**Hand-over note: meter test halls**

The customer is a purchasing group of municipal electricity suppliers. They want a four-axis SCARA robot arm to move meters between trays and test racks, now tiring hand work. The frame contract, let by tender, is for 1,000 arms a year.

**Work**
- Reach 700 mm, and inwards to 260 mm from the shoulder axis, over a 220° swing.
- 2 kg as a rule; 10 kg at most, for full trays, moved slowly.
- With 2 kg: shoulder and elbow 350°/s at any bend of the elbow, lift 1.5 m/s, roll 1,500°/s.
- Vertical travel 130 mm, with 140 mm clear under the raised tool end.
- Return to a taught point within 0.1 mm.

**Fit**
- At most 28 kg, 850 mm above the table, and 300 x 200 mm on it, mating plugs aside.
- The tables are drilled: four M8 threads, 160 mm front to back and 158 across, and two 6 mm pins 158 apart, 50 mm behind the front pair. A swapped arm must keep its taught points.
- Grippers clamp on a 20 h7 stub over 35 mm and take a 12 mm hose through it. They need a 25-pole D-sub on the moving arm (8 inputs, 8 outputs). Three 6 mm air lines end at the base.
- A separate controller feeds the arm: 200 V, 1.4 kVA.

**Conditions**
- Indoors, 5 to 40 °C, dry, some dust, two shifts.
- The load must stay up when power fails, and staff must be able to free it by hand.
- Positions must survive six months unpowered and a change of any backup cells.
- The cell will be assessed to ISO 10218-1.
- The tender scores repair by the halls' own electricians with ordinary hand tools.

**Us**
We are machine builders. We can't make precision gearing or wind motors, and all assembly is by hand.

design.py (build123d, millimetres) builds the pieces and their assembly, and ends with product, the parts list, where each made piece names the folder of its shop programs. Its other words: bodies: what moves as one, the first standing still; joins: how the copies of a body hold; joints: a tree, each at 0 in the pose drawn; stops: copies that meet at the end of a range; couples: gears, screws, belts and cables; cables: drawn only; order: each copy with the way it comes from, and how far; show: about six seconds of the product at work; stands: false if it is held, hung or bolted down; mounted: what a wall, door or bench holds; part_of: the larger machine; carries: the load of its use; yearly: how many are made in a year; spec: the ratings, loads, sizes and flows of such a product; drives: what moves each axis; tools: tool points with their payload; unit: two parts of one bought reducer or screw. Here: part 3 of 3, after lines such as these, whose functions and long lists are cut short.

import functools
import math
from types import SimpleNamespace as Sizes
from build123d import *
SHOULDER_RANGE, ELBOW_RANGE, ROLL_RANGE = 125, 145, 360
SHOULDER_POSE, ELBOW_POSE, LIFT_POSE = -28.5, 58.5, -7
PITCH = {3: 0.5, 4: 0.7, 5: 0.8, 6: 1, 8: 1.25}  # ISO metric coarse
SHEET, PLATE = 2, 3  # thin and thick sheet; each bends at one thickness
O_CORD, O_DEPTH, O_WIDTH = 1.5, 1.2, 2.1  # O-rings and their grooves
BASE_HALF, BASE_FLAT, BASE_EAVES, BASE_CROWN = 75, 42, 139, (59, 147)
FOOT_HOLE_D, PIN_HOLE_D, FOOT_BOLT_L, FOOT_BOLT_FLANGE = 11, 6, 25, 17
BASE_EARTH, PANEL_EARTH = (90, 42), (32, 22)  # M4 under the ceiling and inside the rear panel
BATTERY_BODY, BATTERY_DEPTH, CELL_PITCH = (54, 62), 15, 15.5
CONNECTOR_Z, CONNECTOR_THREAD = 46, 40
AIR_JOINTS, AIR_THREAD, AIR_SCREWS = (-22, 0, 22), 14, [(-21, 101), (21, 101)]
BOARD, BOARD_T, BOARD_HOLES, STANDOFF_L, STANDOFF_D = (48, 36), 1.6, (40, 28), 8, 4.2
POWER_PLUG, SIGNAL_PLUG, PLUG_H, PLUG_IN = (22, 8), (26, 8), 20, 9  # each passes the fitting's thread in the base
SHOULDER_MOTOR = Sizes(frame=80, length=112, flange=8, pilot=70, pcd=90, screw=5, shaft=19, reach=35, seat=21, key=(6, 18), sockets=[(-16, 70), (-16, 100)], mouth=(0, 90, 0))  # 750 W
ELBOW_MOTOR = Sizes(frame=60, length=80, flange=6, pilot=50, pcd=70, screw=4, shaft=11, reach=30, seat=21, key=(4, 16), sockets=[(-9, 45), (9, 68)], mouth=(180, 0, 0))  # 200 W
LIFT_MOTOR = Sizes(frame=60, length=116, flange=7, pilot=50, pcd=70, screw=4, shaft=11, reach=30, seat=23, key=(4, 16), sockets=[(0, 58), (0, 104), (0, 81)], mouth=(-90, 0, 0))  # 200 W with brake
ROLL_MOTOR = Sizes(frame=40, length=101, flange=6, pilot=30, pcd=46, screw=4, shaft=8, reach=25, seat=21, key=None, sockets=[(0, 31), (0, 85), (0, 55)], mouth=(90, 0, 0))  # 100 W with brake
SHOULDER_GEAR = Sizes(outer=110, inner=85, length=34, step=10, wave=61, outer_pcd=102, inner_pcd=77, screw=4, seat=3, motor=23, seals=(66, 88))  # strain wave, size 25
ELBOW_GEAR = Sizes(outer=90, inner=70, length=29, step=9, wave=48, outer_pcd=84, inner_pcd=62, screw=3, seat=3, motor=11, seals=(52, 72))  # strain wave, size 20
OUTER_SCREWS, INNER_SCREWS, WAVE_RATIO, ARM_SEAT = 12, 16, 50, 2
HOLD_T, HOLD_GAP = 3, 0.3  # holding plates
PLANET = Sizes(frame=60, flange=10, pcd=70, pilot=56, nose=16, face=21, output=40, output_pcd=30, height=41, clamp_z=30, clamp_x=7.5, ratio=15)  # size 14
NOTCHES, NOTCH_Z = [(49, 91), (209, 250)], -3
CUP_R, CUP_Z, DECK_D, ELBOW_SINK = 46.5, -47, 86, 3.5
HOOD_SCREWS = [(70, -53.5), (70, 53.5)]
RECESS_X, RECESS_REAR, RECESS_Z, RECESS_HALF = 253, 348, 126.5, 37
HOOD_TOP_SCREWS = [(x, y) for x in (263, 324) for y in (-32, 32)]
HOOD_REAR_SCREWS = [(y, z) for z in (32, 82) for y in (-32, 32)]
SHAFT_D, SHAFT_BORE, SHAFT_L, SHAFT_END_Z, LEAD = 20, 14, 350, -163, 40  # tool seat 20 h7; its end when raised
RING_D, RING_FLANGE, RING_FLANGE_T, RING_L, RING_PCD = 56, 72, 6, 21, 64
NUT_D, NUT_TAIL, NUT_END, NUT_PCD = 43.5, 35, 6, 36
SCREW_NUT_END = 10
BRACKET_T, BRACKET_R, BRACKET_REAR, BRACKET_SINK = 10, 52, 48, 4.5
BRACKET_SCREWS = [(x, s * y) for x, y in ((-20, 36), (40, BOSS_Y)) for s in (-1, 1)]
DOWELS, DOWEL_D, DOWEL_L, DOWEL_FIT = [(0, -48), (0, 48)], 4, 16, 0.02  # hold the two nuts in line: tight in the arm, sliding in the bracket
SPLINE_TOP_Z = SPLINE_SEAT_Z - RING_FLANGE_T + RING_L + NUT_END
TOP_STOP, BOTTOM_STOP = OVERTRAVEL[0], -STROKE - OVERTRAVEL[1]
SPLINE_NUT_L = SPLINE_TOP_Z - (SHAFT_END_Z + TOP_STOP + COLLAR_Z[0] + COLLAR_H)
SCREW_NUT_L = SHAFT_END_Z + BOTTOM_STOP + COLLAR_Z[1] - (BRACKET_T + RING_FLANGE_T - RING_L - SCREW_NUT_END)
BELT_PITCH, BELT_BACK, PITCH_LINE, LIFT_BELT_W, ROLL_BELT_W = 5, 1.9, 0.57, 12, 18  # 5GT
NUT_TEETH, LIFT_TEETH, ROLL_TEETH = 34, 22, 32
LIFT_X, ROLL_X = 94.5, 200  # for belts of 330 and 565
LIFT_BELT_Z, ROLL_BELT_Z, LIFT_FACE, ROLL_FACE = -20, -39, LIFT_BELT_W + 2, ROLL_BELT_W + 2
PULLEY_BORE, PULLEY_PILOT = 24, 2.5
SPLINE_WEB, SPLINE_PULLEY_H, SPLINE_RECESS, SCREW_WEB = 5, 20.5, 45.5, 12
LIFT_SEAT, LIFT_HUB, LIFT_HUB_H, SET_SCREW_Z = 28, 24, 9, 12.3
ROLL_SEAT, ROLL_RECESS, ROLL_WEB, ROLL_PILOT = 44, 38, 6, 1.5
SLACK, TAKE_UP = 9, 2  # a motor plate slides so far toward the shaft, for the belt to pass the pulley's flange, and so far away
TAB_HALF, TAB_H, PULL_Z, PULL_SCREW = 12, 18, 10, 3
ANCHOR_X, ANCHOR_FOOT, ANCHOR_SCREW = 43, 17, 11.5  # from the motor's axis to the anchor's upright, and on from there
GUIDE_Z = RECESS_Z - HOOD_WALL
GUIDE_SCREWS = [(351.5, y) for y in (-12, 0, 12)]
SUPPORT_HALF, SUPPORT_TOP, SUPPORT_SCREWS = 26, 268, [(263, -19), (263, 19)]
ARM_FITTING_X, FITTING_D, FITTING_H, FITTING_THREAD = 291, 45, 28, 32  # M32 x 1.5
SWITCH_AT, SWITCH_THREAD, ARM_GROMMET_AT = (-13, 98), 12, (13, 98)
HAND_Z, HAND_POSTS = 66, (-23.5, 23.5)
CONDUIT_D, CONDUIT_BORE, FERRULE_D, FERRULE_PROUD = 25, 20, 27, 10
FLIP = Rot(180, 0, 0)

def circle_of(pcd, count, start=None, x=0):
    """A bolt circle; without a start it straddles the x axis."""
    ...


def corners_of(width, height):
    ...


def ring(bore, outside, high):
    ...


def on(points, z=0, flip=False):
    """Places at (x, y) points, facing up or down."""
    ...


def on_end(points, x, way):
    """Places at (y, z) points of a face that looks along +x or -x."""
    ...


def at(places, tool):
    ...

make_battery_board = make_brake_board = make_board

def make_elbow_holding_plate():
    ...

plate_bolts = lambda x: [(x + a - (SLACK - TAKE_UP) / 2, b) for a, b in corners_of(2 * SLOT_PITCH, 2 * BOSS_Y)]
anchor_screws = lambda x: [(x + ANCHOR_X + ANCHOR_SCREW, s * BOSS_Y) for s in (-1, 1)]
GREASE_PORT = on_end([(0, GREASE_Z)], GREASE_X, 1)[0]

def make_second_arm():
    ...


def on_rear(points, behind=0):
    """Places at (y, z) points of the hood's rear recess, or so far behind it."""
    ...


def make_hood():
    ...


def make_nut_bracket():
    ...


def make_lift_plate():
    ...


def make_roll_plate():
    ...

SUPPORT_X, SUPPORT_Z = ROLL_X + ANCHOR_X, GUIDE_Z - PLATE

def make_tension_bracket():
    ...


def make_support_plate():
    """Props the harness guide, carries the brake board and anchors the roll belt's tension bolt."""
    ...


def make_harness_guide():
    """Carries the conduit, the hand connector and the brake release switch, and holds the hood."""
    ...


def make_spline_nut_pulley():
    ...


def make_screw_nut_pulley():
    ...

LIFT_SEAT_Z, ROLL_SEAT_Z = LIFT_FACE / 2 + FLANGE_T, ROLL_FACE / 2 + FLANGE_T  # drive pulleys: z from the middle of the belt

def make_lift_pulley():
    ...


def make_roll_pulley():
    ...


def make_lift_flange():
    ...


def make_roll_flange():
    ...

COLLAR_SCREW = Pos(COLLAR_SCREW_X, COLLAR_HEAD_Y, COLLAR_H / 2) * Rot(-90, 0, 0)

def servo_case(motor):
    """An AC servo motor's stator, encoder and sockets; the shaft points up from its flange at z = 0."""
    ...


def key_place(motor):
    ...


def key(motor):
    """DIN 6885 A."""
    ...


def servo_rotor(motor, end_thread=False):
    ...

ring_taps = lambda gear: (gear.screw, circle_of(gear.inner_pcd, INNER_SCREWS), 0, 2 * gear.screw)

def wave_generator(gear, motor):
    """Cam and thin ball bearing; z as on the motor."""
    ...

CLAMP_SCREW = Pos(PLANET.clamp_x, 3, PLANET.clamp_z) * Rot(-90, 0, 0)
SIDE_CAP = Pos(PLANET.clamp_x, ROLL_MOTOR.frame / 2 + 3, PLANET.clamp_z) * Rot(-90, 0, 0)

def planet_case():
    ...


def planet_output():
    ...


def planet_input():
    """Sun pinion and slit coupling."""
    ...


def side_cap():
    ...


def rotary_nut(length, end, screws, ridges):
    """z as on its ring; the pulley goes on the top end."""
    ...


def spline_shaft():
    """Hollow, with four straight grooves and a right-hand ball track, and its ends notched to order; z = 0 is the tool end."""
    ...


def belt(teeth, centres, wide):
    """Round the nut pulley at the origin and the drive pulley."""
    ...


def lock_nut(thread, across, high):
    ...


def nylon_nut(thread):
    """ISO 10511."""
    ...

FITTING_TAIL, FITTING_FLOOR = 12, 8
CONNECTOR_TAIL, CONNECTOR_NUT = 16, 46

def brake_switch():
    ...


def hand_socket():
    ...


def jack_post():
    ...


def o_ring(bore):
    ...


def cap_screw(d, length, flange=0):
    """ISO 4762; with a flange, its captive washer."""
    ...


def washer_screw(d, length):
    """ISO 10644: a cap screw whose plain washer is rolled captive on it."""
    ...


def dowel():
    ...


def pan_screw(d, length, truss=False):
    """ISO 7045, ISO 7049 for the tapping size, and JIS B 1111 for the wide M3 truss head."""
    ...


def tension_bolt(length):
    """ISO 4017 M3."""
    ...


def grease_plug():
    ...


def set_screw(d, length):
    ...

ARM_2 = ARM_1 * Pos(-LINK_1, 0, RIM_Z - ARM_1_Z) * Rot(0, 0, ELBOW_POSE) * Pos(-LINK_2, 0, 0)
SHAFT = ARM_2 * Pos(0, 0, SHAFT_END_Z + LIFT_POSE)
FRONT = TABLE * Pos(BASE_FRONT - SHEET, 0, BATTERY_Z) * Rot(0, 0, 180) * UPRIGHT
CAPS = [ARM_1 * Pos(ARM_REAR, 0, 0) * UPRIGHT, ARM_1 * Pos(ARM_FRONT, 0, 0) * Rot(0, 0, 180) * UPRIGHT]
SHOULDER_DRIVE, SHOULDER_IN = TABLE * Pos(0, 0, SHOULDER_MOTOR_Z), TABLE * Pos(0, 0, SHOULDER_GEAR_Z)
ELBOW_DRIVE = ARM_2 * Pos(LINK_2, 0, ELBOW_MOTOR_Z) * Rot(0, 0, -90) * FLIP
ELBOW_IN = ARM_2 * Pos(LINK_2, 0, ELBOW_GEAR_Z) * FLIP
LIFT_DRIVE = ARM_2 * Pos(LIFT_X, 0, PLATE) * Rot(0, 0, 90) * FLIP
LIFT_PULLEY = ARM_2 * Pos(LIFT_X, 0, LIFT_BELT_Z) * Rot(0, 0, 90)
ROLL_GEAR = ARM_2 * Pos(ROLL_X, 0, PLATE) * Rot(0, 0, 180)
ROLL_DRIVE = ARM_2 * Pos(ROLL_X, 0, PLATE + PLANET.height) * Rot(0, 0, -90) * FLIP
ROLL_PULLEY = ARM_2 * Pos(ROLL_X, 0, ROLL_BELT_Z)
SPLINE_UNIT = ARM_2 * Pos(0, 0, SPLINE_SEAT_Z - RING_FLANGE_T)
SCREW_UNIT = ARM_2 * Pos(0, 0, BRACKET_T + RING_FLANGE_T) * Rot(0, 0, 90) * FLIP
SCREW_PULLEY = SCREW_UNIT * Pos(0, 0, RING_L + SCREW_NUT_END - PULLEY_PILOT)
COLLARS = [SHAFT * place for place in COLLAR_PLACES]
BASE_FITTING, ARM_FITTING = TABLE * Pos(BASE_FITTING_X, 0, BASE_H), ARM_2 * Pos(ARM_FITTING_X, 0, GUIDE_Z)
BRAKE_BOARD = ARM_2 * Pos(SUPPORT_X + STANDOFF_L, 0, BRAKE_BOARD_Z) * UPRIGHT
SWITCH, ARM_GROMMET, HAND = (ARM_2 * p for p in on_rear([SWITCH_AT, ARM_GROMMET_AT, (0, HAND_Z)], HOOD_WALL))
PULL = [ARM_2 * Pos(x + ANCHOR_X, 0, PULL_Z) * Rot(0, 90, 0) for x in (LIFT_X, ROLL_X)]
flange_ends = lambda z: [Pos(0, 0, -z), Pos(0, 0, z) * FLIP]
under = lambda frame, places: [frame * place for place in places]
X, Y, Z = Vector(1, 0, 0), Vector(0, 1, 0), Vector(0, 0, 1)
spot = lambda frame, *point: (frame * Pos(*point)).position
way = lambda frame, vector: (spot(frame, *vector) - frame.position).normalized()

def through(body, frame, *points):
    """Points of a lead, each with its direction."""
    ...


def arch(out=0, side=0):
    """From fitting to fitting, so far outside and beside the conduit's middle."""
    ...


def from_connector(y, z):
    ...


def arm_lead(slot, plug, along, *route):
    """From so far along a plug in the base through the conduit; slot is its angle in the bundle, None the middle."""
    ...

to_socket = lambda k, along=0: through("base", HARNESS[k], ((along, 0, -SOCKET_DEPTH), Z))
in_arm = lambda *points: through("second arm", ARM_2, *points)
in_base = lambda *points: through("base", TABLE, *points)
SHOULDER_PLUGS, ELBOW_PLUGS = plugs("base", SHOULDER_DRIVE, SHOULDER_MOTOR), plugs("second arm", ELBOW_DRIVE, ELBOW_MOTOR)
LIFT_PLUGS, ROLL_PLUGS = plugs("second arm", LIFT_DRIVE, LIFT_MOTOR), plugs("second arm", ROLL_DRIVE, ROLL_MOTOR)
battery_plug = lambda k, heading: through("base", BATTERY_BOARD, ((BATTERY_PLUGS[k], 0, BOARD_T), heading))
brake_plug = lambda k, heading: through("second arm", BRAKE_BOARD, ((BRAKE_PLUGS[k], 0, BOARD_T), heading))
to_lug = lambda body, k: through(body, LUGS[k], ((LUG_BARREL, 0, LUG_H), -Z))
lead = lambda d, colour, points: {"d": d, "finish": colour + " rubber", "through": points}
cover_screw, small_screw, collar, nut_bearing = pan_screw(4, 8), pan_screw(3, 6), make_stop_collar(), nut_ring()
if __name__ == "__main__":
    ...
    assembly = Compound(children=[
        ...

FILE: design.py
        *at(under(ELBOW_DRIVE, on(circle_of(ELBOW_GEAR.inner_pcd, INNER_SCREWS), ELBOW_SINK, True)), cap_screw(3, 12)),  # Elbow inner screw
        ELBOW_DRIVE * servo_case(ELBOW_MOTOR),  # Elbow motor-1
        ELBOW_DRIVE * servo_rotor(ELBOW_MOTOR, True),  # Elbow rotor-1
        *at([ELBOW_DRIVE * key_place(ELBOW_MOTOR), LIFT_DRIVE * key_place(LIFT_MOTOR)], key(ELBOW_MOTOR)),  # Motor key
        ELBOW_DRIVE * Pos(0, 0, O_DEPTH / 2) * o_ring(ELBOW_MOTOR.pilot),  # Elbow O-ring-1
        *at(under(ELBOW_DRIVE, on(circle_of(ELBOW_MOTOR.pcd, 4), -ELBOW_MOTOR.flange, True)), cap_screw(4, 12)),  # Elbow motor screw
        ELBOW_DRIVE * wave_generator(ELBOW_GEAR, ELBOW_MOTOR),  # Elbow wave generator-1
        ELBOW_DRIVE * Pos(0, 0, ELBOW_MOTOR.reach + HOLD_GAP) * make_elbow_holding_plate(),  # Elbow holding plate-1
        ELBOW_DRIVE * Pos(0, 0, ELBOW_MOTOR.reach + HOLD_GAP + HOLD_T) * cap_screw(4, 10),  # Elbow end screw-1
        # second arm
        ARM_2 * make_second_arm(),  # Second arm-1
        ARM_2 * GREASE_PORT * grease_plug(),  # Grease plug-1
        ARM_2 * make_hood(),  # Hood-1
        *at(under(ARM_2, on(HOOD_TOP_SCREWS, RECESS_Z) + on_rear(HOOD_REAR_SCREWS)), pan_screw(3, 6, truss=True)),  # Hood screw
        *at(under(ARM_2, on(HOOD_SCREWS, NOTCH_Z, True)), pan_screw(2.9, 9.5)),  # Hood rim screw
        # ball screw spline
        SPLINE_UNIT * nut_bearing,  # Spline nut ring-1
        SPLINE_UNIT * rotary_nut(SPLINE_NUT_L, NUT_END, 6, True),  # Spline nut-1
        *at(under(SPLINE_UNIT, on(circle_of(RING_PCD, 6, 0), 0, True)), washer_screw(4, 12)),  # Spline ring screw
        ARM_2 * Pos(0, 0, SPLINE_TOP_Z - PULLEY_PILOT) * make_spline_nut_pulley(),  # Spline nut pulley-1
        *at(under(ARM_2, on(circle_of(NUT_PCD, 6), SPLINE_TOP_Z + SPLINE_WEB)), cap_screw(5, 12)),  # Spline pulley screw
        ARM_2 * make_nut_bracket(),  # Nut bracket-1
        *at(under(ARM_2, on(DOWELS, -DOWEL_L / 2)), dowel()),  # Bracket dowel
        *at(under(ARM_2, on(BRACKET_SCREWS, BRACKET_T - BRACKET_SINK)), cap_screw(4, 16)),  # Bracket screw
        SCREW_UNIT * nut_bearing,  # Screw nut ring-1
        SCREW_UNIT * rotary_nut(SCREW_NUT_L, SCREW_NUT_END, 4, False),  # Screw nut-1
        *at(under(SCREW_UNIT, on(circle_of(RING_PCD, 6, 0), 0, True)), cap_screw(4, 12)),  # Screw ring screw
        SCREW_PULLEY * make_screw_nut_pulley(),  # Screw nut pulley-1
        *at(under(SCREW_PULLEY, on(circle_of(NUT_PCD, 4), PULLEY_PILOT + SCREW_WEB)), washer_screw(5, 20)),  # Screw pulley screw
        SHAFT * spline_shaft(),  # Shaft-1
        *at(COLLARS, collar),  # Stop collar
        *at([place * COLLAR_SCREW for place in COLLARS], cap_screw(4, 20)),  # Collar screw
        # lift drive
        ARM_2 * Pos(LIFT_X, 0, 0) * make_lift_plate(),  # Lift plate-1
        LIFT_DRIVE * servo_case(LIFT_MOTOR),  # Lift motor-1
        LIFT_DRIVE * servo_rotor(LIFT_MOTOR),  # Lift rotor-1
        *at(under(LIFT_DRIVE, on(circle_of(LIFT_MOTOR.pcd, 4), -LIFT_MOTOR.flange, True)), cap_screw(4, 16)),  # Lift motor screw
        *at(under(LIFT_DRIVE, on(circle_of(LIFT_MOTOR.pcd, 4), PLATE)), nylon_nut(4)),  # Lift motor nut
        LIFT_PULLEY * make_lift_pulley(),  # Lift pulley-1
        *at(under(LIFT_PULLEY, flange_ends(LIFT_SEAT_Z)), make_lift_flange()),  # Lift flange
        *at(under(LIFT_PULLEY, on_end([(0, SET_SCREW_Z)], LIFT_HUB / 2, 1)), set_screw(4, 5)),  # Pulley set screw
        ARM_2 * Pos(0, 0, LIFT_BELT_Z) * belt(LIFT_TEETH, LIFT_X, LIFT_BELT_W),  # Lift belt-1
        ARM_2 * Pos(LIFT_X + ANCHOR_X, 0, 0) * make_tension_bracket(),  # Tension bracket-1
        # roll drive
        ARM_2 * Pos(ROLL_X, 0, 0) * make_roll_plate(),  # Roll plate-1
        ROLL_GEAR * planet_case(),  # Roll reducer-1
        ROLL_GEAR * planet_output(),  # Roll reducer output-1
        ROLL_GEAR * planet_input(),  # Roll reducer input-1
        ROLL_GEAR * CLAMP_SCREW * cap_screw(3, 10),  # Coupling screw-1
        ROLL_GEAR * SIDE_CAP * side_cap(),  # Side cap-1
        *at(under(ROLL_GEAR, on(circle_of(PLANET.pcd, 4), PLANET.flange)), cap_screw(5, 20)),  # Roll reducer screw
        *at([ROLL_GEAR * Rot(0, 0, 45 + 90 * k) * Pos(PLANET.pcd / 2, 0, -PLATE) * Rot(180, 0, 90) for k in range(4)], nylon_nut(5)),  # Roll reducer nut
        ROLL_DRIVE * servo_case(ROLL_MOTOR),  # Roll motor-1
        ROLL_DRIVE * servo_rotor(ROLL_MOTOR),  # Roll rotor-1
        *at(under(ROLL_DRIVE, on(circle_of(ROLL_MOTOR.pcd, 4), -ROLL_MOTOR.flange, True)), cap_screw(4, 12)),  # Roll motor screw
        ROLL_PULLEY * make_roll_pulley(),  # Roll pulley-1
        *at(under(ROLL_PULLEY, flange_ends(ROLL_SEAT_Z)), make_roll_flange()),  # Roll flange
        *at(under(ROLL_GEAR, on(circle_of(PLANET.output_pcd, 6), -PLANET.face - ROLL_WEB, True)), cap_screw(4, 12)),  # Roll pulley screw
        ARM_2 * Pos(0, 0, ROLL_BELT_Z) * belt(ROLL_TEETH, ROLL_X, ROLL_BELT_W),  # Roll belt-1
        *at(under(ARM_2, on(plate_bolts(LIFT_X) + plate_bolts(ROLL_X), PLATE)), cap_screw(4, 10, 9)),  # Plate bolt
        *at(under(ARM_2, on(anchor_screws(LIFT_X), SHEET) + on(anchor_screws(ROLL_X), PLATE)), cap_screw(4, 10)),  # Anchor screw
        *at([place * Pos(0, 0, t) for place, t in zip(PULL, (SHEET, PLATE))], tension_bolt(12)),  # Tension bolt
        *at([place * FLIP for place in PULL], lock_nut(PULL_SCREW, 5.5, 2.4)),  # Tension nut
        # harness
        ARM_2 * Pos(SUPPORT_X, 0, 0) * make_support_plate(),  # Support plate-1
        *at(under(BRAKE_BOARD, on(corners_of(*BOARD_HOLES), -STANDOFF_L)), ring(3, STANDOFF_D, STANDOFF_L)),  # Arm standoff
        BRAKE_BOARD * make_brake_board(),  # Brake board-1
        *at(under(BRAKE_BOARD, on(corners_of(*BOARD_HOLES), BOARD_T)), small_screw),  # Brake board screw
        ARM_2 * make_harness_guide(),  # Harness guide-1
        *at(under(ARM_2, on(GUIDE_SCREWS, PLATE)), pan_screw(3, 8)),  # Guide screw
        *at(under(ARM_2, on(SUPPORT_SCREWS, GUIDE_Z)), small_screw),  # Support screw
        ARM_FITTING * Pos(0, 0, -PLATE) * Rot(0, 0, 90) * FLIP * lock_nut(FITTING_THREAD, 36, 6),  # Fitting nut-1
        SWITCH * brake_switch(),  # Brake switch-1
        SWITCH * Pos(0, 0, -PLATE) * FLIP * lock_nut(SWITCH_THREAD, 14, 3),  # Switch nut-1
        HAND * hand_socket(),  # Hand socket-1
        *at(under(HAND, on([(y, 0) for y in HAND_POSTS], 1)), jack_post()),  # Jack post
    ])

copies = lambda name, count=1, first=1: [f"{name}-{k}" for k in range(first, first + count)]
one = lambda *names: [name + "-1" for name in names]
made = lambda name, material, finish: {name: {"folder": name.lower().replace(" ", "_"), "material": material, "finish": finish}}
standard = lambda size, *names, **more: {name: {"bought": size, **more} for name in names}
thread = lambda male, d, pitch, start, end: {"male": male, "d": d, "pitch": pitch, "from": list(start), "to": list(end)}
taps = lambda size, points, z, depth: [thread(False, size, PITCH[size], (x, y, z), (x, y, z + depth)) for x, y in points]
end_tap = lambda motor: taps(4, [(0, 0)], motor.reach, -8)
SOCKETS, PLUGS = (one(f"Power {half}", f"Signal {half}", f"Encoder {half}") for half in ("socket", "plug"))
EXTRUDED, MACHINED, SHEET_STEEL, TURNING_STEEL = "aluminium 6063-T6", "aluminium 6061-T6", "steel DC01", "free-cutting steel 11SMnPb30"
COVER_PAINT, BLUE, FITTING_BLUE, BLACK, AMBER = "#938d93 paint", "#14308f", "#2b7fdc plastic", "black plastic", "#b5ad62 plastic"

SHOULDER_SERVO, ELBOW_SERVO, LIFT_SERVO, ROLL_SERVO = (f"AC servo motor 200 V {kind}, absolute encoder"
                                                       for kind in ("750 W with shaft seal", "200 W with shaft seal", "200 W with 24 V brake 1.3 N m", "100 W with 24 V brake 0.3 N m"))
SHOULDER_REDUCER, ELBOW_REDUCER = (f"strain wave reducer size {size}, 50:1, with crossed-roller bearing and Oldham coupling" for size in (25, 20))
ROLL_REDUCER, BALL_SCREW, BALL_SPLINE = "planetary reducer size 14, 15:1", "ball screw 20 x 40 with rotary nut, on a hollow spline shaft", "rotary ball spline nut 20"
FITTING = "swivel conduit fitting M32 x 1.5 with ferrule and cable clamp, for 25 mm conduit"


def unit(name, bought, grams, finish="steel", material="steel", **more):
    return {name: {"bought": bought, "grams": grams, "finish": finish, "material": material, **more}}


def lock_nut_unit(name, size, pitch, high, grams, finish="nickel", material="brass"):
    return unit(name, f"lock nut M{size} x {pitch}", grams, finish, material, threads=[thread(False, size, pitch, (0, 0, 0), (0, 0, high))])


def screw_unit(name, kind, size, length, grams, washer=0, **more):
    return unit(name, f"{kind} M{size}x{length}", grams, threads=[thread(True, size, PITCH[size], (0, 0, 0), (0, 0, washer - length))], **more)


def washer_screw_unit(name, size, length, grams, washer="washer"):
    return screw_unit(name, f"socket screw with captive {washer}", size, length, grams, size / 5, finish="blackened steel")


def put(names, heading=None, travel=30, frame=Pos()):
    return {"put": names, **({"from": list(way(frame, heading)), "travel": travel} if heading is not None else {})}


def group(name, *steps):
    return {"group": name, "steps": list(steps)}


def hinge(name, carrier, moves, place, span=None):
    return {"name": name, "type": "hinge", "on": carrier, "moves": moves, "at": list(place), "axis": [0, 0, 1], **({"range": span} if span else {})}


def moved_in(names, *moves):
    """The moves lead from its place outward, in the second arm's axes."""
    return {"put": names, "path": [list(way(ARM_2, move) * move.length) for move in moves]}


def wave_unit(joint, motor_frame, key_copy, *flange_steps):
    """A servo motor with its wave generator, built aside."""
    return group(joint.lower() + " motor", put(one(f"{joint} motor", f"{joint} rotor")), put([key_copy], X, 10, motor_frame), *flange_steps,
                 *[put(one(f"{joint} {piece}"), Z, 35, motor_frame) for piece in ("wave generator", "holding plate", "end screw")])


def sealed_reducer(joint, frame, motor_side, arm_side):
    """The O-rings go into the reducer's grooves, in grease, before it is fitted."""
    return group(joint.lower() + " reducer", put(one(f"{joint} flexspline", f"{joint} circular spline")), put(one(motor_side), -Z, 10, frame), put(one(arm_side), Z, 10, frame))


product = {
    "name": "Four-axis SCARA robot, 700 mm reach",
    "yearly": 1000,
    "pieces": {
        **made("Base", EXTRUDED, "aluminium"), **made("First arm", EXTRUDED, "aluminium"), **made("Second arm", "aluminium A356", BLUE + " paint"),
        **made("Hood", "ABS", "white plastic"), **made("End cap", "ABS", "#1149c0 plastic"),
        **{k: v for name in ("Front cover", "Rear panel", "Side cover", "Bottom cover", "Blank plate", "Air bracket") for k, v in made(name, SHEET_STEEL, COVER_PAINT).items()},
        **{k: v for name in ("Lift plate", "Roll plate", "Tension bracket", "Support plate", "Harness guide", "Socket bracket") for k, v in made(name, "mild steel S235", "zinc steel").items()},
        **{k: v for name in ("Shoulder holding plate", "Elbow holding plate", "Stop bush", "Stop spacer", "Stop collar") for k, v in made(name, TURNING_STEEL, "nickel").items()},
        **{k: v for name in ("Motor adapter", "Nut bracket", "Spline nut pulley", "Screw nut pulley", "Lift pulley", "Roll pulley", "Lift flange", "Roll flange") for k, v in made(name, MACHINED, "aluminium").items()},
        **made("Stop block", "mild steel S235", "blackened steel"), **made("Battery board", "FR4", "green plastic"), **made("Brake board", "FR4", "green plastic"),
        **unit("Shoulder motor", SHOULDER_SERVO, 1700, "black paint"), **unit("Shoulder rotor", SHOULDER_SERVO, 600, threads=end_tap(SHOULDER_MOTOR)),
        **unit("Elbow motor", ELBOW_SERVO, 620, "black paint"), **unit("Elbow rotor", ELBOW_SERVO, 200, threads=end_tap(ELBOW_MOTOR)),
        **unit("Lift motor", LIFT_SERVO, 1050, "black paint"), **unit("Lift rotor", LIFT_SERVO, 250),
        **unit("Roll motor", ROLL_SERVO, 540, "black paint"), **unit("Roll rotor", ROLL_SERVO, 100),
        **unit("Shoulder circular spline", SHOULDER_REDUCER, 560, "blackened steel", threads=taps(*ring_taps(SHOULDER_GEAR))),
        **unit("Shoulder flexspline", SHOULDER_REDUCER, 610, "blackened steel"), **unit("Shoulder wave generator", SHOULDER_REDUCER, 170),
        **unit("Elbow circular spline", ELBOW_REDUCER, 320, threads=taps(*ring_taps(ELBOW_GEAR))),
        **unit("Elbow flexspline", ELBOW_REDUCER, 390, "blackened steel"), **unit("Elbow wave generator", ELBOW_REDUCER, 100),
        **unit("Roll reducer", ROLL_REDUCER, 290, "aluminium", "aluminium", threads=taps(4, circle_of(ROLL_MOTOR.pcd, 4), PLANET.height, -7)),
        **unit("Roll reducer output", ROLL_REDUCER, 260, threads=taps(4, circle_of(PLANET.output_pcd, 6), -PLANET.face, 7)),
        **unit("Roll reducer input", ROLL_REDUCER, 45, threads=[thread(False, 3, PITCH[3], spot(CLAMP_SCREW, 0, 0, -3.5), spot(CLAMP_SCREW, 0, 0, -11.5))]),
        **unit("Side cap", "rubber hole plug 7", 0.3, "black rubber", "rubber NBR"),
        **unit("Shaft", BALL_SCREW, 420), **unit("Screw nut ring", BALL_SCREW, 200), **unit("Screw nut", BALL_SCREW, 380, threads=taps(5, circle_of(NUT_PCD, 4), RING_L + SCREW_NUT_END, -8)),
        **unit("Spline nut ring", BALL_SPLINE, 200), **unit("Spline nut", BALL_SPLINE, 390, threads=taps(5, circle_of(NUT_PCD, 6), RING_L + NUT_END, -8)),
        **unit("Lift belt", "timing belt 5GT 330 x 12", 16, "black rubber", "rubber CR"), **unit("Roll belt", "timing belt 5GT 565 x 18", 41, "black rubber", "rubber CR"),
        **unit("Shoulder key", "parallel key DIN 6885 A 6 x 6 x 18", 5), **unit("Motor key", "parallel key DIN 6885 A 4 x 4 x 16", 2),
        **unit("Stop buffer", "urethane collar 30 x 16 x 11, counterbored, 95 Shore A", 7, AMBER, "TPU"),
        **unit("Conduit fitting", FITTING, 36, FITTING_BLUE, "PA6", threads=[thread(True, FITTING_THREAD, 1.5, (0, 0, 0), (0, 0, -FITTING_TAIL))]), **unit("Conduit ferrule", FITTING, 3, BLACK, "PA6"),
        **unit("Power socket", "panel socket, snap-in, keyed, 14 poles 250 V 5 A", 5, BLACK, "PA6"), **unit("Power plug", "latching crimp plug, keyed, 14 poles 250 V 5 A", 4, BLACK, "PA6"),
        **unit("Signal socket", "panel socket, snap-in, coded A, 24 poles 2 A", 5, "white plastic", "PA6"), **unit("Signal plug", "latching crimp plug, coded A, 24 poles 2 A", 4, "white plastic", "PA6"),
        **unit("Encoder socket", "panel socket, snap-in, coded B, 24 poles 2 A", 5, "white plastic", "PA6"), **unit("Encoder plug", "latching crimp plug, coded B, 24 poles 2 A", 4, "white plastic", "PA6"),
        **unit("Base connector", "hybrid circular connector M40, keyed: 12 poles 250 V 16 A, earth, 44 signal poles", 130, BLACK, "PA6", threads=[thread(True, CONNECTOR_THREAD, 1.5, (0, 0, 0), (0, 0, -CONNECTOR_TAIL))]),
        **unit("Air joint", "push-in bulkhead union for 6 mm tube", 22, "nickel", "brass", threads=[thread(True, AIR_THREAD, 1, (0, 0, 0), (0, 0, -9))]),
        **unit("Brake switch", "push button switch 24 V 3 A, square, 12 mm", 6, BLACK, "PA6", threads=[thread(True, SWITCH_THREAD, 1, (0, 0, 0), (0, 0, -10))]),
        **lock_nut_unit("Fitting nut", FITTING_THREAD, 1.5, 6, 20), **lock_nut_unit("Connector nut", CONNECTOR_THREAD, 1.5, 7, 34),
        **lock_nut_unit("Air joint nut", AIR_THREAD, 1, 4, 3), **lock_nut_unit("Switch nut", SWITCH_THREAD, 1, 3, 1.5),
        **unit("Hand socket", "D-sub socket, 25 poles", 11), **unit("Jack post", "D-sub jack post M3", 1, "nickel", "brass", threads=[thread(True, 3, PITCH[3], (0, 0, 0), (0, 0, -5))]),
        **unit("Grommet", "blind grommet 14", 1, "black rubber", "rubber EPDM"),
        **unit("Battery case", "flush battery holder 3 x AA, snap-in, with lid", 24, "#2c2b3a plastic", "ABS"), **unit("Battery lid", "flush battery holder 3 x AA, snap-in, with lid", 8, "#2c2b3a plastic", "ABS"),
        **screw_unit("Plate bolt", "socket flange screw", 4, 10, 2.2), **screw_unit("Foot bolt", "socket flange screw", 8, FOOT_BOLT_L, 18, hosted=True),
        **screw_unit("Hood screw", "truss head screw", 3, 6, 0.7), **screw_unit("Side cover screw", "countersunk cross recess screw", 4, 10, 1.1), **standard("ISO10642 M4x8", "Grease plug"),
        **washer_screw_unit("Shoulder motor screw", 5, 16, 4.5), **washer_screw_unit("Screw pulley screw", 5, 20, 5), **washer_screw_unit("Spline ring screw", 4, 12, 2.3, "small washer"),
        **unit("Earth lug", "toothed ring terminal M4, right-angled", 1, "tin", "brass"),
        **standard("ORING 88x1.5", "Large reducer seal", material="rubber NBR"), **standard("ORING 72x1.5", "Reducer seal", material="rubber NBR"), **standard("ORING 52x1.5", "Small reducer seal", material="rubber NBR"),
        **standard("ORING 66x1.5", "Shoulder reducer seal", material="rubber NBR"), **standard("ORING 63x1.5", "Adapter O-ring", material="rubber NBR"),
        **standard("CELL AA", "Cell"), **standard("ORING 73x1.5", "Shoulder O-ring", material="rubber NBR"), **standard("ORING 50x1.5", "Elbow O-ring", material="rubber NBR"),
        **standard("ISO4762 M6x30", "Stop block screw"), **standard("ISO4762 M6x20", "Stop screw", finish="zinc steel"), **standard("ISO4762 M6x16", "Buffer screw"),
        **standard("ISO4762 M5x20", "Roll reducer screw"), **standard("ISO4762 M5x12", "Spline pulley screw"),
        **standard("ISO4762 M4x30", "Shoulder outer screw", finish="zinc steel"), **standard("ISO4762 M4x20", "Collar screw"), **standard("ISO4762 M4x16", "Shoulder inner screw", "Adapter screw", "Bracket screw", "Lift motor screw"),
        **standard("ISO4762 M4x12", "Elbow motor screw", "Screw ring screw", "Roll motor screw", "Roll pulley screw"),
        **standard("ISO4762 M4x10", "Shoulder end screw", "Elbow end screw", "Anchor screw"),
        **standard("ISO4762 M3x25", "Elbow outer screw"), **standard("ISO4762 M3x12", "Elbow inner screw"), **standard("ISO4762 M3x10", "Coupling screw"),
        **standard("ISO7045 M4x8", "End cover screw", "Bottom cover screw"), **standard("ISO7045 M4x6", "Earth screw"),
        **standard("ISO7045 M3x8", "End cap screw", "Guide screw", "Air bracket screw"), **standard("ISO7045 M3x6", "Panel screw", "Support screw", "Battery board screw", "Brake board screw"),
        **standard("TAPPING 2.9x9.5", "Hood rim screw"), **standard("ISO4026 M4x5", "Pulley set screw"), **standard("ISO4017 M3x12", "Tension bolt"), **standard("ISO4032 M3", "Tension nut"),
        **standard("ISO10511 M4", "Lift motor nut", "Earth nut"), **standard("ISO7040 M5", "Roll reducer nut"), **standard("STUD M4x10", "Earth stud"),
        **standard("ISO2338 4x16", "Bracket dowel"), **standard("STANDOFF M3x8", "Base standoff", "Arm standoff"),
    },
    "bodies": {
        "base": one("Base"),
        "shoulder rotor": one("Shoulder rotor", "Shoulder key", "Shoulder wave generator", "Shoulder holding plate", "Shoulder end screw"),
        "first arm": [*one("First arm", "Shoulder flexspline", "Elbow flexspline", "Large reducer seal", "Reducer seal"), *copies("Shoulder outer screw", OUTER_SCREWS), *copies("Elbow outer screw", OUTER_SCREWS), *copies("End cap screw", 8),
                      *[c for name in ("End cap", "Stop bush", "Stop buffer", "Buffer screw", "Stop spacer", "Stop screw") for c in copies(name, 2)]],
        "second arm": [*one("Second arm", "Elbow circular spline", "Elbow motor", "Elbow O-ring", "Small reducer seal", "Grease plug", "Hood", "Spline nut ring", "Nut bracket", "Screw nut ring", "Lift plate", "Lift motor", "Lift belt",
                            "Tension bracket", "Roll plate", "Roll reducer", "Side cap", "Roll motor", "Roll belt", "Support plate", "Brake board", "Harness guide", "Fitting nut", "Brake switch", "Switch nut", "Hand socket"),
                       "Stop spacer-3", "Stop screw-3", "Conduit fitting-2", "Conduit ferrule-2", "Grommet-2", "Earth lug-2", "Earth screw-2", *copies("Guide screw", 3), *copies("Elbow inner screw", INNER_SCREWS),
                       *[c for name in ("Hood rim screw", "Support screw", "Tension bolt", "Tension nut", "Jack post", "Bracket dowel") for c in copies(name, 2)],
                       *[c for name in ("Elbow motor screw", "Bracket screw", "Lift motor screw", "Lift motor nut", "Roll reducer screw", "Roll reducer nut", "Roll motor screw", "Anchor screw", "Arm standoff", "Brake board screw") for c in copies(name, 4)],
                       *[c for name in ("Spline ring screw", "Screw ring screw") for c in copies(name, 6)],
                       *[c for name in ("Hood screw", "Plate bolt") for c in copies(name, 8)]],
        "elbow rotor": one("Elbow rotor", "Motor key", "Elbow wave generator", "Elbow holding plate", "Elbow end screw"),
        "spline nut": [*one("Spline nut", "Spline nut pulley"), *copies("Spline pulley screw", 6)],
        "shaft": [*one("Shaft"), *copies("Stop collar", 2), *copies("Collar screw", 2)],
        "screw nut": [*one("Screw nut", "Screw nut pulley"), *copies("Screw pulley screw", 4)],
        "lift rotor": [*one("Lift rotor", "Lift pulley", "Pulley set screw"), "Motor key-2", *copies("Lift flange", 2)],
        "roll pulley": [*one("Roll reducer output", "Roll pulley"), *copies("Roll flange", 2), *copies("Roll pulley screw", 6)],
        "roll rotor": one("Roll rotor", "Roll reducer input", "Coupling screw"),
    },
    # Every screw of the reducers, motors, nuts, pulleys, collars and stops is set with threadlocker, and the grease plug with sealant; neither is listed
    "joins": [
        *[[c, "Bottom cover-1", "press"] for c in copies("Base standoff", 4)], *[[c, "Support plate-1", "press"] for c in copies("Arm standoff", 4)], ["Earth stud-1", "Rear panel-1", "press"],
        *[[c, "Lift pulley-1", "press"] for c in copies("Lift flange", 2)], *[[c, "Roll pulley-1", "press"] for c in copies("Roll flange", 2)],
        *[[c, "Shaft-1", "clamp"] for c in copies("Stop collar", 2)], ["Roll reducer input-1", "Roll rotor-1", "clamp"],
        ["Battery case-1", "Front cover-1", "snap"], ["Battery lid-1", "Battery case-1", "snap"], ["Side cap-1", "Roll reducer-1", "press"],
        *[[c, "Second arm-1", "press"] for c in copies("Bracket dowel", 2)],
        *[[c, "Socket bracket-1", "snap"] for c in SOCKETS], *[[plug, socket, "snap"] for plug, socket in zip(PLUGS, SOCKETS)],
    ],
    # The hinges' ranges are the controller's. Hard stops lie beyond them: shoulder 131 degrees, elbow 153; the roll has none.
    # The lift is listed from stop to stop; the controller uses its stroke of 150 mm, which leaves 5 mm of overtravel above and 4 below.
    # The stops hold the drives' peak torque and a slow overrun; from full speed the controller brakes before them.
    # Zeros are set again from the shoulder's gauge pin, the elbow's steel stops, the lower collar on the spline nut, and its slit at the nut's mark.
    # With the shoulder and the elbow folded the same way, the controller keeps the shaft out of the room behind the base.
    "joints": [
        hinge("shoulder", "base", "first arm", spot(SHOULDER_IN, 0, 0, 18), [-SHOULDER_RANGE - SHOULDER_POSE, SHOULDER_RANGE - SHOULDER_POSE]),
        hinge("elbow", "first arm", "second arm", spot(ELBOW_IN, 0, 0, 16), [-ELBOW_RANGE - ELBOW_POSE, ELBOW_RANGE - ELBOW_POSE]),
        hinge("roll", "second arm", "spline nut", spot(SPLINE_UNIT, 0, 0, RING_L / 2), [-ROLL_RANGE, ROLL_RANGE]),
        {"name": "lift", "type": "slide", "on": "spline nut", "moves": "shaft", "at": list(SPLINE_UNIT.position), "axis": [0, 0, 1], "range": [BOTTOM_STOP - LIFT_POSE, TOP_STOP - LIFT_POSE]},
        hinge("shoulder rotor", "base", "shoulder rotor", SHOULDER_DRIVE.position),
        hinge("elbow rotor", "second arm", "elbow rotor", ELBOW_DRIVE.position),
        hinge("screw nut", "second arm", "screw nut", spot(SCREW_UNIT, 0, 0, RING_L / 2)),
        hinge("lift rotor", "second arm", "lift rotor", LIFT_DRIVE.position),
        hinge("roll pulley", "second arm", "roll pulley", ROLL_GEAR.position),
        hinge("roll rotor", "second arm", "roll rotor", ROLL_DRIVE.position),
    ],
    "stops": [
        {"joint": "lift", "at": TOP_STOP - LIFT_POSE, "between": ["Stop collar-1", "Spline nut-1"]},
        {"joint": "lift", "at": BOTTOM_STOP - LIFT_POSE, "between": ["Stop collar-2", "Screw nut-1"]},
    ],
    "couples": [
        {"follows": "shoulder rotor", "drive": "shoulder", "ratio": -WAVE_RATIO, "between": one("Shoulder wave generator", "Shoulder flexspline"), "unit": True},
        {"follows": "elbow rotor", "drive": "elbow", "ratio": WAVE_RATIO, "between": one("Elbow wave generator", "Elbow flexspline"), "unit": True},
        {"follows": "screw nut", "drive": "lift", "ratio": -360 / LEAD, "between": one("Screw nut", "Shaft"), "unit": True},
        {"follows": "lift rotor", "drive": "screw nut", "between": one("Lift pulley", "Screw nut pulley"), "belt": "Lift belt-1"},
        {"follows": "roll pulley", "drive": "roll", "between": one("Roll pulley", "Spline nut pulley"), "belt": "Roll belt-1"},
        {"follows": "roll rotor", "drive": "roll pulley", "ratio": PLANET.ratio, "between": one("Roll reducer input", "Roll reducer output"), "unit": True},
    ],
    # The motors give 2.4, 0.64, 0.64 and 0.32 N m, and three times that at their peak; the shoulder is held to its reducer's rating.
    # The strain wave reducers pass on 75 % of it, the lift's belt and ball screw 87 %, the roll's reducer and belt 85 %.
    # The roll has a brake too, or the payload would wind the shaft down through the standing screw nut
    "drives": [
        {"joint": "shoulder", "by": one("Shoulder motor", "Shoulder rotor"), "rated": 51, "peak": 127, "speed": 450},
        {"joint": "elbow", "by": one("Elbow motor", "Elbow rotor"), "rated": 24, "peak": 70, "speed": 450},
        {"joint": "lift", "by": one("Lift motor", "Lift rotor"), "rated": 135, "peak": 400, "speed": 2000, "brake": True, "with": "roll"},
        {"joint": "roll", "by": one("Roll motor", "Roll rotor"), "rated": 4.3, "peak": 12.9, "speed": 1700, "brake": True},
    ],
    # 10 kg is the most, at a lower acceleration; the rated payload is 2 kg.
    # While the elbow is bent, the controller holds shoulder and elbow to 400 degrees a second with 2 kg and to 260 with 10 kg, so that they stay under their peaks.
    "tools": [{"on": "Shaft-1", "at": list(SHAFT.position), "payload_kg": 10}],
    # Rails, all but the backup from the controller through the base connector; the controller holds their fuses:
    #   servo amplifiers, 200 V three-phase with earth: shoulder 4 A (12 peak) by a sheathed lead of 4 x 0.75 mm2;
    #     elbow and lift 1.5 A (4.6) and roll 1.1 A (3.3) by four twisted ETFE cores of 0.5 mm2 and 1.5 across each, in a braid, by way of the power plug
    #   encoders, 5 V 0.1 A each, to the amplifiers' serial inputs; three screened pairs of 0.14 mm2 each, the arm's by way of the encoder plug
    #   brakes, 24 V 0.7 A: the controller's brake output, or 24 V through the release switch, by way of the signal plug and the brake board to the lift and roll motors
    #   hand, 24 V 2 A: 8 inputs and 8 outputs on cores of 0.14 mm2 and the supply on two of 0.5, in a braid, by way of the signal plug to the hand socket
    #   backup, 4.5 V 0.3 mA from three AA cells by way of the battery board's fuse and diode: to the shoulder encoder, and to the other encoders at their socket;
    #     the board's 0.22 F capacitor feeds them while the cells are changed
    #   earth: one wire each to the base and the rear panel, and one by way of the power plug to the second arm
    # The stop button and its two contactors are in the controller: they cut the amplifiers and the brake output, and both brakes close by their springs.
    # The brake board's 33 V clamp lets their current die at once, so that they close in about 25 ms.
    # Conduit, fittings, guide, hand socket, switch and the nine leads are one harness, built on the bench; the leads fill 39 % of the conduit's bore.
    # The user lays the tool's air tubes from the three air joints.
    "cables": [
        lead(CONDUIT_D, "#23222b", arch()),
        lead(7, "orange", from_connector(-12, 8) + SHOULDER_PLUGS[0]),
        lead(4.5, "grey", from_connector(-7, -15) + SHOULDER_PLUGS[1]),
        lead(3, "green", from_connector(12, 10) + in_base(((BASE_EARTH[0] + 12, 36, 80), Z)) + to_lug("base", 0)),
        lead(3, "green", from_connector(10, -13) + in_base(((110, 25, 27), (0, 2, -1))) + to_lug("base", 2)),
        lead(7, "orange", from_connector(-12, -3) + to_socket(0)), lead(6, "black", from_connector(0, -3) + to_socket(1)), lead(7, "grey", from_connector(12, -3) + to_socket(2)),
        lead(2.5, "green", arm_lead(38, 0, 8, *in_arm(((304, 34, 62), (0, 0, -1))), *to_lug("second arm", 1))),
        lead(4, "orange", arm_lead(307, 0, -7, *in_arm(((309, -35, 60), (0, 0, -1))), *ELBOW_PLUGS[0])),
        lead(4.5, "grey", arm_lead(258, 2, -6, *ELBOW_PLUGS[1])),
        lead(4, "orange", arm_lead(76, 0, 3, *in_arm(((286, 20, 76), (-5, 7, -5)), ((252, 36, 63), (-9, 0, 0))), *LIFT_PLUGS[0])),
        lead(4.5, "grey", arm_lead(122, 2, 6, *in_arm(((281, 24, 92), (-5, 7, 0)), ((250, 36, 100), (-9, 0, 2))), *LIFT_PLUGS[1])),
        lead(4, "orange", arm_lead(168, 0, -2, *in_arm(((272, -13, 84), (-2, -4, -3)), ((259, -24, 76), (-8, -7, -1))), *ROLL_PLUGS[0])),
        lead(4.5, "grey", arm_lead(214, 2, 0, *in_arm(((278, -8, 97), (-2, -1, -1)), ((256, -24, 103), (-8, -7, 6))), *ROLL_PLUGS[1])),
        lead(5.5, "black", arm_lead(0, 1, -3, *through("second arm", HAND, ((0, 0, -7), Z)))),
        lead(3, "black", arm_lead(None, 1, 8, *brake_plug(2, -Z))),
        lead(3, "red", brake_plug(1, Z) + in_arm(((296, -6, 90), (8, 1, 3))) + through("second arm", SWITCH, ((0, 0, -16), Z))),
        lead(3, "yellow", brake_plug(3, Z) + in_arm(((269, 31, 81), (0, 9, 0)), ((252, 45, 83), (-9, 0, 0))) + LIFT_PLUGS[2]),
        lead(3, "yellow", brake_plug(0, Z) + in_arm(((268, -31, 85), (0, -9, 3)), ((250, -44, 92), (-9, 0, 2))) + ROLL_PLUGS[2]),
        lead(2.5, "red", through("base", FRONT, ((-20, -20, -BATTERY_DEPTH), -Z)) + in_base(((-30, 48, 39), X), ((40, 48, 39), X), ((66, 18, 38), (0.6, -1, 0))) + battery_plug(0, -Z)),
        lead(2.5, "red", battery_plug(1, Z) + SHOULDER_PLUGS[1]),
        lead(2.5, "red", battery_plug(2, Z) + to_socket(2, -10)),
    ],
    "order": [
        put(one("Base")),
        put(one("Stop block"), Z), put(copies("Stop block screw", 2), Z), put(one("Earth lug"), -Z, 140), put(one("Earth screw"), -Z, 140),
        group("first arm", put(one("First arm")), sealed_reducer("Shoulder", SHOULDER_IN, "Shoulder reducer seal", "Large reducer seal"), put(["@shoulder reducer"], -Z),
              put(copies("Shoulder outer screw", OUTER_SCREWS), -Z, 45),
              group("buffer 1", put(["Stop bush-1"]), put(["Stop buffer-1"], Z, 16)), put(["@buffer 1"], -Z), group("buffer 2", put(["Stop bush-2"]), put(["Stop buffer-2"], Z, 16)), put(["@buffer 2"], -Z),
              put(copies("Buffer screw", 2), -Z)),
        put(["@first arm"], Z, 60), put(copies("Shoulder inner screw", INNER_SCREWS), -Z, 160),
        group("adapter", put(one("Motor adapter")), put(one("Shoulder O-ring"), -Z, 10), put(one("Adapter O-ring"), Z, 15)),
        wave_unit("Shoulder", SHOULDER_DRIVE, "Shoulder key-1", put(["@adapter"], Z, 40), put(copies("Shoulder motor screw", 4), -Z, 130)),
        put(["@shoulder motor"], -Z, 180), put(copies("Adapter screw", 4), -Z, 145),
        sealed_reducer("Elbow", ELBOW_IN, "Small reducer seal", "Reducer seal"), put(["@elbow reducer"], Z), put(copies("Elbow outer screw", OUTER_SCREWS), Z, 40),
        put(copies("Stop spacer", 2), Z), put(copies("Stop screw", 2), Z),
        group("second arm", put(one("Second arm")), put(copies("Bracket dowel", 2), Z), put(["Stop spacer-3"], -Z), put(["Stop screw-3"], -Z), put(one("Grease plug"), X, 20, ARM_2)),
        put(["@second arm"], Z, 60), put(copies("Elbow inner screw", INNER_SCREWS), Z, 60), put(["Earth lug-2"], Z, 50), put(["Earth screw-2"], Z, 50),
        group("spline nut", put(one("Spline nut ring", "Spline nut")), put(one("Spline nut pulley"), Z), put(copies("Spline pulley screw", 6), Z)),
        put(["@spline nut"], -Z, 60), put(copies("Spline ring screw", 6), -Z, 50),
        # Each belt goes over the bevelled end of its nut pulley in the open. Its drive comes down at the slack end of its slots, with the loop held open round the flange,
        # and is then drawn back and tensioned; the plate bolts are tightened last.
        put(one("Roll belt"), Z, 60),
        group("shaft", put(one("Shaft", "Screw nut", "Screw nut ring")), put(one("Nut bracket"), -Z, 190), put(copies("Screw ring screw", 6), Z),
              put(one("Screw nut pulley"), -Z, 165), put(copies("Screw pulley screw", 4), -Z), put(one("Lift belt"), -Z, 165)),
        put(["@shaft"], Z, 200), put(copies("Bracket screw", 4), Z),
        put(["Stop collar-1"], -Z, 60), put(["Stop collar-2"], Z), put(copies("Collar screw", 2), Y, 35, COLLARS[0]),
        group("lift pulley", put(one("Lift pulley")), put(["Lift flange-1"], -Z, 10), put(["Lift flange-2"], Z, 15)),
        group("lift drive", put(one("Lift plate")), put(one("Lift motor", "Lift rotor"), Z, 55), put(copies("Lift motor screw", 4), Z, 130), put(copies("Lift motor nut", 4), -Z),
              put(["Motor key-2"], X, 10, LIFT_DRIVE), put(["@lift pulley"], -Z), put(one("Pulley set screw"), X, 15, LIFT_PULLEY)),
        moved_in(["@lift drive"], -X * SLACK, Z * 60),
        group("lift tensioner", put(one("Tension bracket")), put(["Tension bolt-1"], X, 20, ARM_2), put(["Tension nut-1"], -X, 15, ARM_2)),
        moved_in(["@lift tensioner"], X * 7, Z * 30), put(copies("Anchor screw", 2), Z), put(copies("Plate bolt", 4), Z),
        group("roll pulley", put(one("Roll pulley")), put(["Roll flange-1"], -Z, 10), put(["Roll flange-2"], Z, 25)),
        group("roll drive", put(one("Roll plate")), put(one("Roll reducer", "Roll reducer output", "Roll reducer input"), Z, 45), put(copies("Roll reducer screw", 4), Z, 55), put(copies("Roll reducer nut", 4), -Z),
              put(one("Roll motor", "Roll rotor"), Z), put(copies("Roll motor screw", 4), Z, 110), put(one("Coupling screw"), Y, 40, ROLL_GEAR), put(one("Side cap"), Y, 10, ROLL_GEAR),
              put(["@roll pulley"], -Z), put(copies("Roll pulley screw", 6), -Z, 45)),
        moved_in(["@roll drive"], -X * SLACK, Z * 80),
        group("support", put(one("Support plate")), put(copies("Arm standoff", 4), -X, 12, ARM_2), put(one("Brake board"), X, 30, ARM_2), put(copies("Brake board screw", 4), X, 15, ARM_2),
              put(["Tension bolt-2"], X, 20, ARM_2), put(["Tension nut-2"], -X, 15, ARM_2)),
        moved_in(["@support"], X * 7, Z * 145), put(copies("Anchor screw", 2, 3), Z), put(copies("Plate bolt", 4, 5), Z),
        wave_unit("Elbow", ELBOW_DRIVE, "Motor key-1", put(one("Elbow O-ring"), Z, 40, ELBOW_DRIVE)), put(["@elbow motor"], Z, 190), put(copies("Elbow motor screw", 4), Z, 95),
        group("guide", put(one("Harness guide")), put(["Conduit fitting-2", "Conduit ferrule-2"], Z), put(one("Fitting nut"), -Z), put([*one("Brake switch", "Hand socket"), "Grommet-2"], Z, 25, HAND),
              put(one("Switch nut"), -Z, 18, HAND), put(copies("Jack post", 2), Z, 15, HAND)),
        put(["@guide"], Z, 130), put([*copies("Guide screw", 3), *copies("Support screw", 2)], Z, 12), put(one("Conduit fitting", "Conduit ferrule"), Z),
        put(one("Hood"), Z, 200), put(copies("Hood screw", 4), Z), put(copies("Hood screw", 4, 5), Z, 20, HAND), put(copies("Hood rim screw", 2), -Z, 20),
        put(["End cap-1"], Z, 15, CAPS[0]), put(copies("End cap screw", 4), Z, 20, CAPS[0]), put(["End cap-2"], Z, 15, CAPS[1]), put(copies("End cap screw", 4, 5), Z, 20, CAPS[1]),
        group("bottom", put(one("Bottom cover")), put(copies("Base standoff", 4), -Z, 12), put(one("Battery board"), Z), put(copies("Battery board screw", 4), Z)),
        put(["@bottom"], -Z), put(copies("Bottom cover screw", 6), -Z),
        group("rear", put(one("Rear panel")), put(one("Earth stud"), X, 15), put(["Earth lug-3"], -X), put(one("Earth nut"), -X),
              put(one("Base connector", "Grommet", "Blank plate", "Air bracket"), X), put(one("Connector nut"), -X), put(copies("Panel screw", 2), X, 12),
              group("sockets", put(one("Socket bracket")), put(SOCKETS, Z, 20)), put(["@sockets"], -X), put(copies("Air bracket screw", 2), X, 12),
              put(copies("Air joint", 3), Z), put(copies("Air joint nut", 3), -Z, 15)),
        put(["@rear"], X, 70), put(copies("End cover screw", 6, 7), X),
        {"put": PLUGS, "path": [[0, 0, PLUG_IN + 2], [-20, 0, 0], [0, -BASE_HALF - 30, 0]]},  # by hand, through a service window
        group("battery", put(one("Battery case")), put(copies("Cell", 3), -X), put(one("Battery lid"), -X)),
        group("front", put(one("Front cover")), put(["@battery"], -X)), put(["@front"], -X), put(copies("End cover screw", 6), -X),
        put(["Side cover-1"], -Y), put(copies("Side cover screw", 6), -Y), put(["Side cover-2"], Y), put(copies("Side cover screw", 6, 7), Y),
        {"put": copies("Foot bolt", 4)[::2], "path": [[0, -1.4, FOOT_BOLT_L + 0.5], [0, -30, 0]]}, {"put": copies("Foot bolt", 4)[1::2], "path": [[0, 1.4, FOOT_BOLT_L + 0.5], [0, 30, 0]]},
    ],
    "show": [
        {"move": {"shoulder": 50, "elbow": 10, "roll": 90}, "seconds": 1.1},
        {"move": {"lift": -135}, "seconds": 0.6}, {"move": {"lift": 0}, "seconds": 0.6},
        {"move": {"shoulder": -10, "elbow": -120, "roll": -180}, "seconds": 1.5},
        {"move": {"lift": -135}, "seconds": 0.6}, {"move": {"lift": 0}, "seconds": 0.6},
        {"move": {"shoulder": 0, "elbow": 0, "roll": 0}, "seconds": 1.2},
    ],
    "stands": False,
    "mounted": ["Base-1", *copies("Foot bolt", 4)],
    "part_of": "robot cell: it is bolted to the cell's table and fed by a controller of its own",
    "carries": [{"on": ["Shaft-1"], "newtons": 98}],
    "spec": {"grams": 24000, "volts": 200, "watts": 1400},  # the supply's rating is 1.4 kVA
}
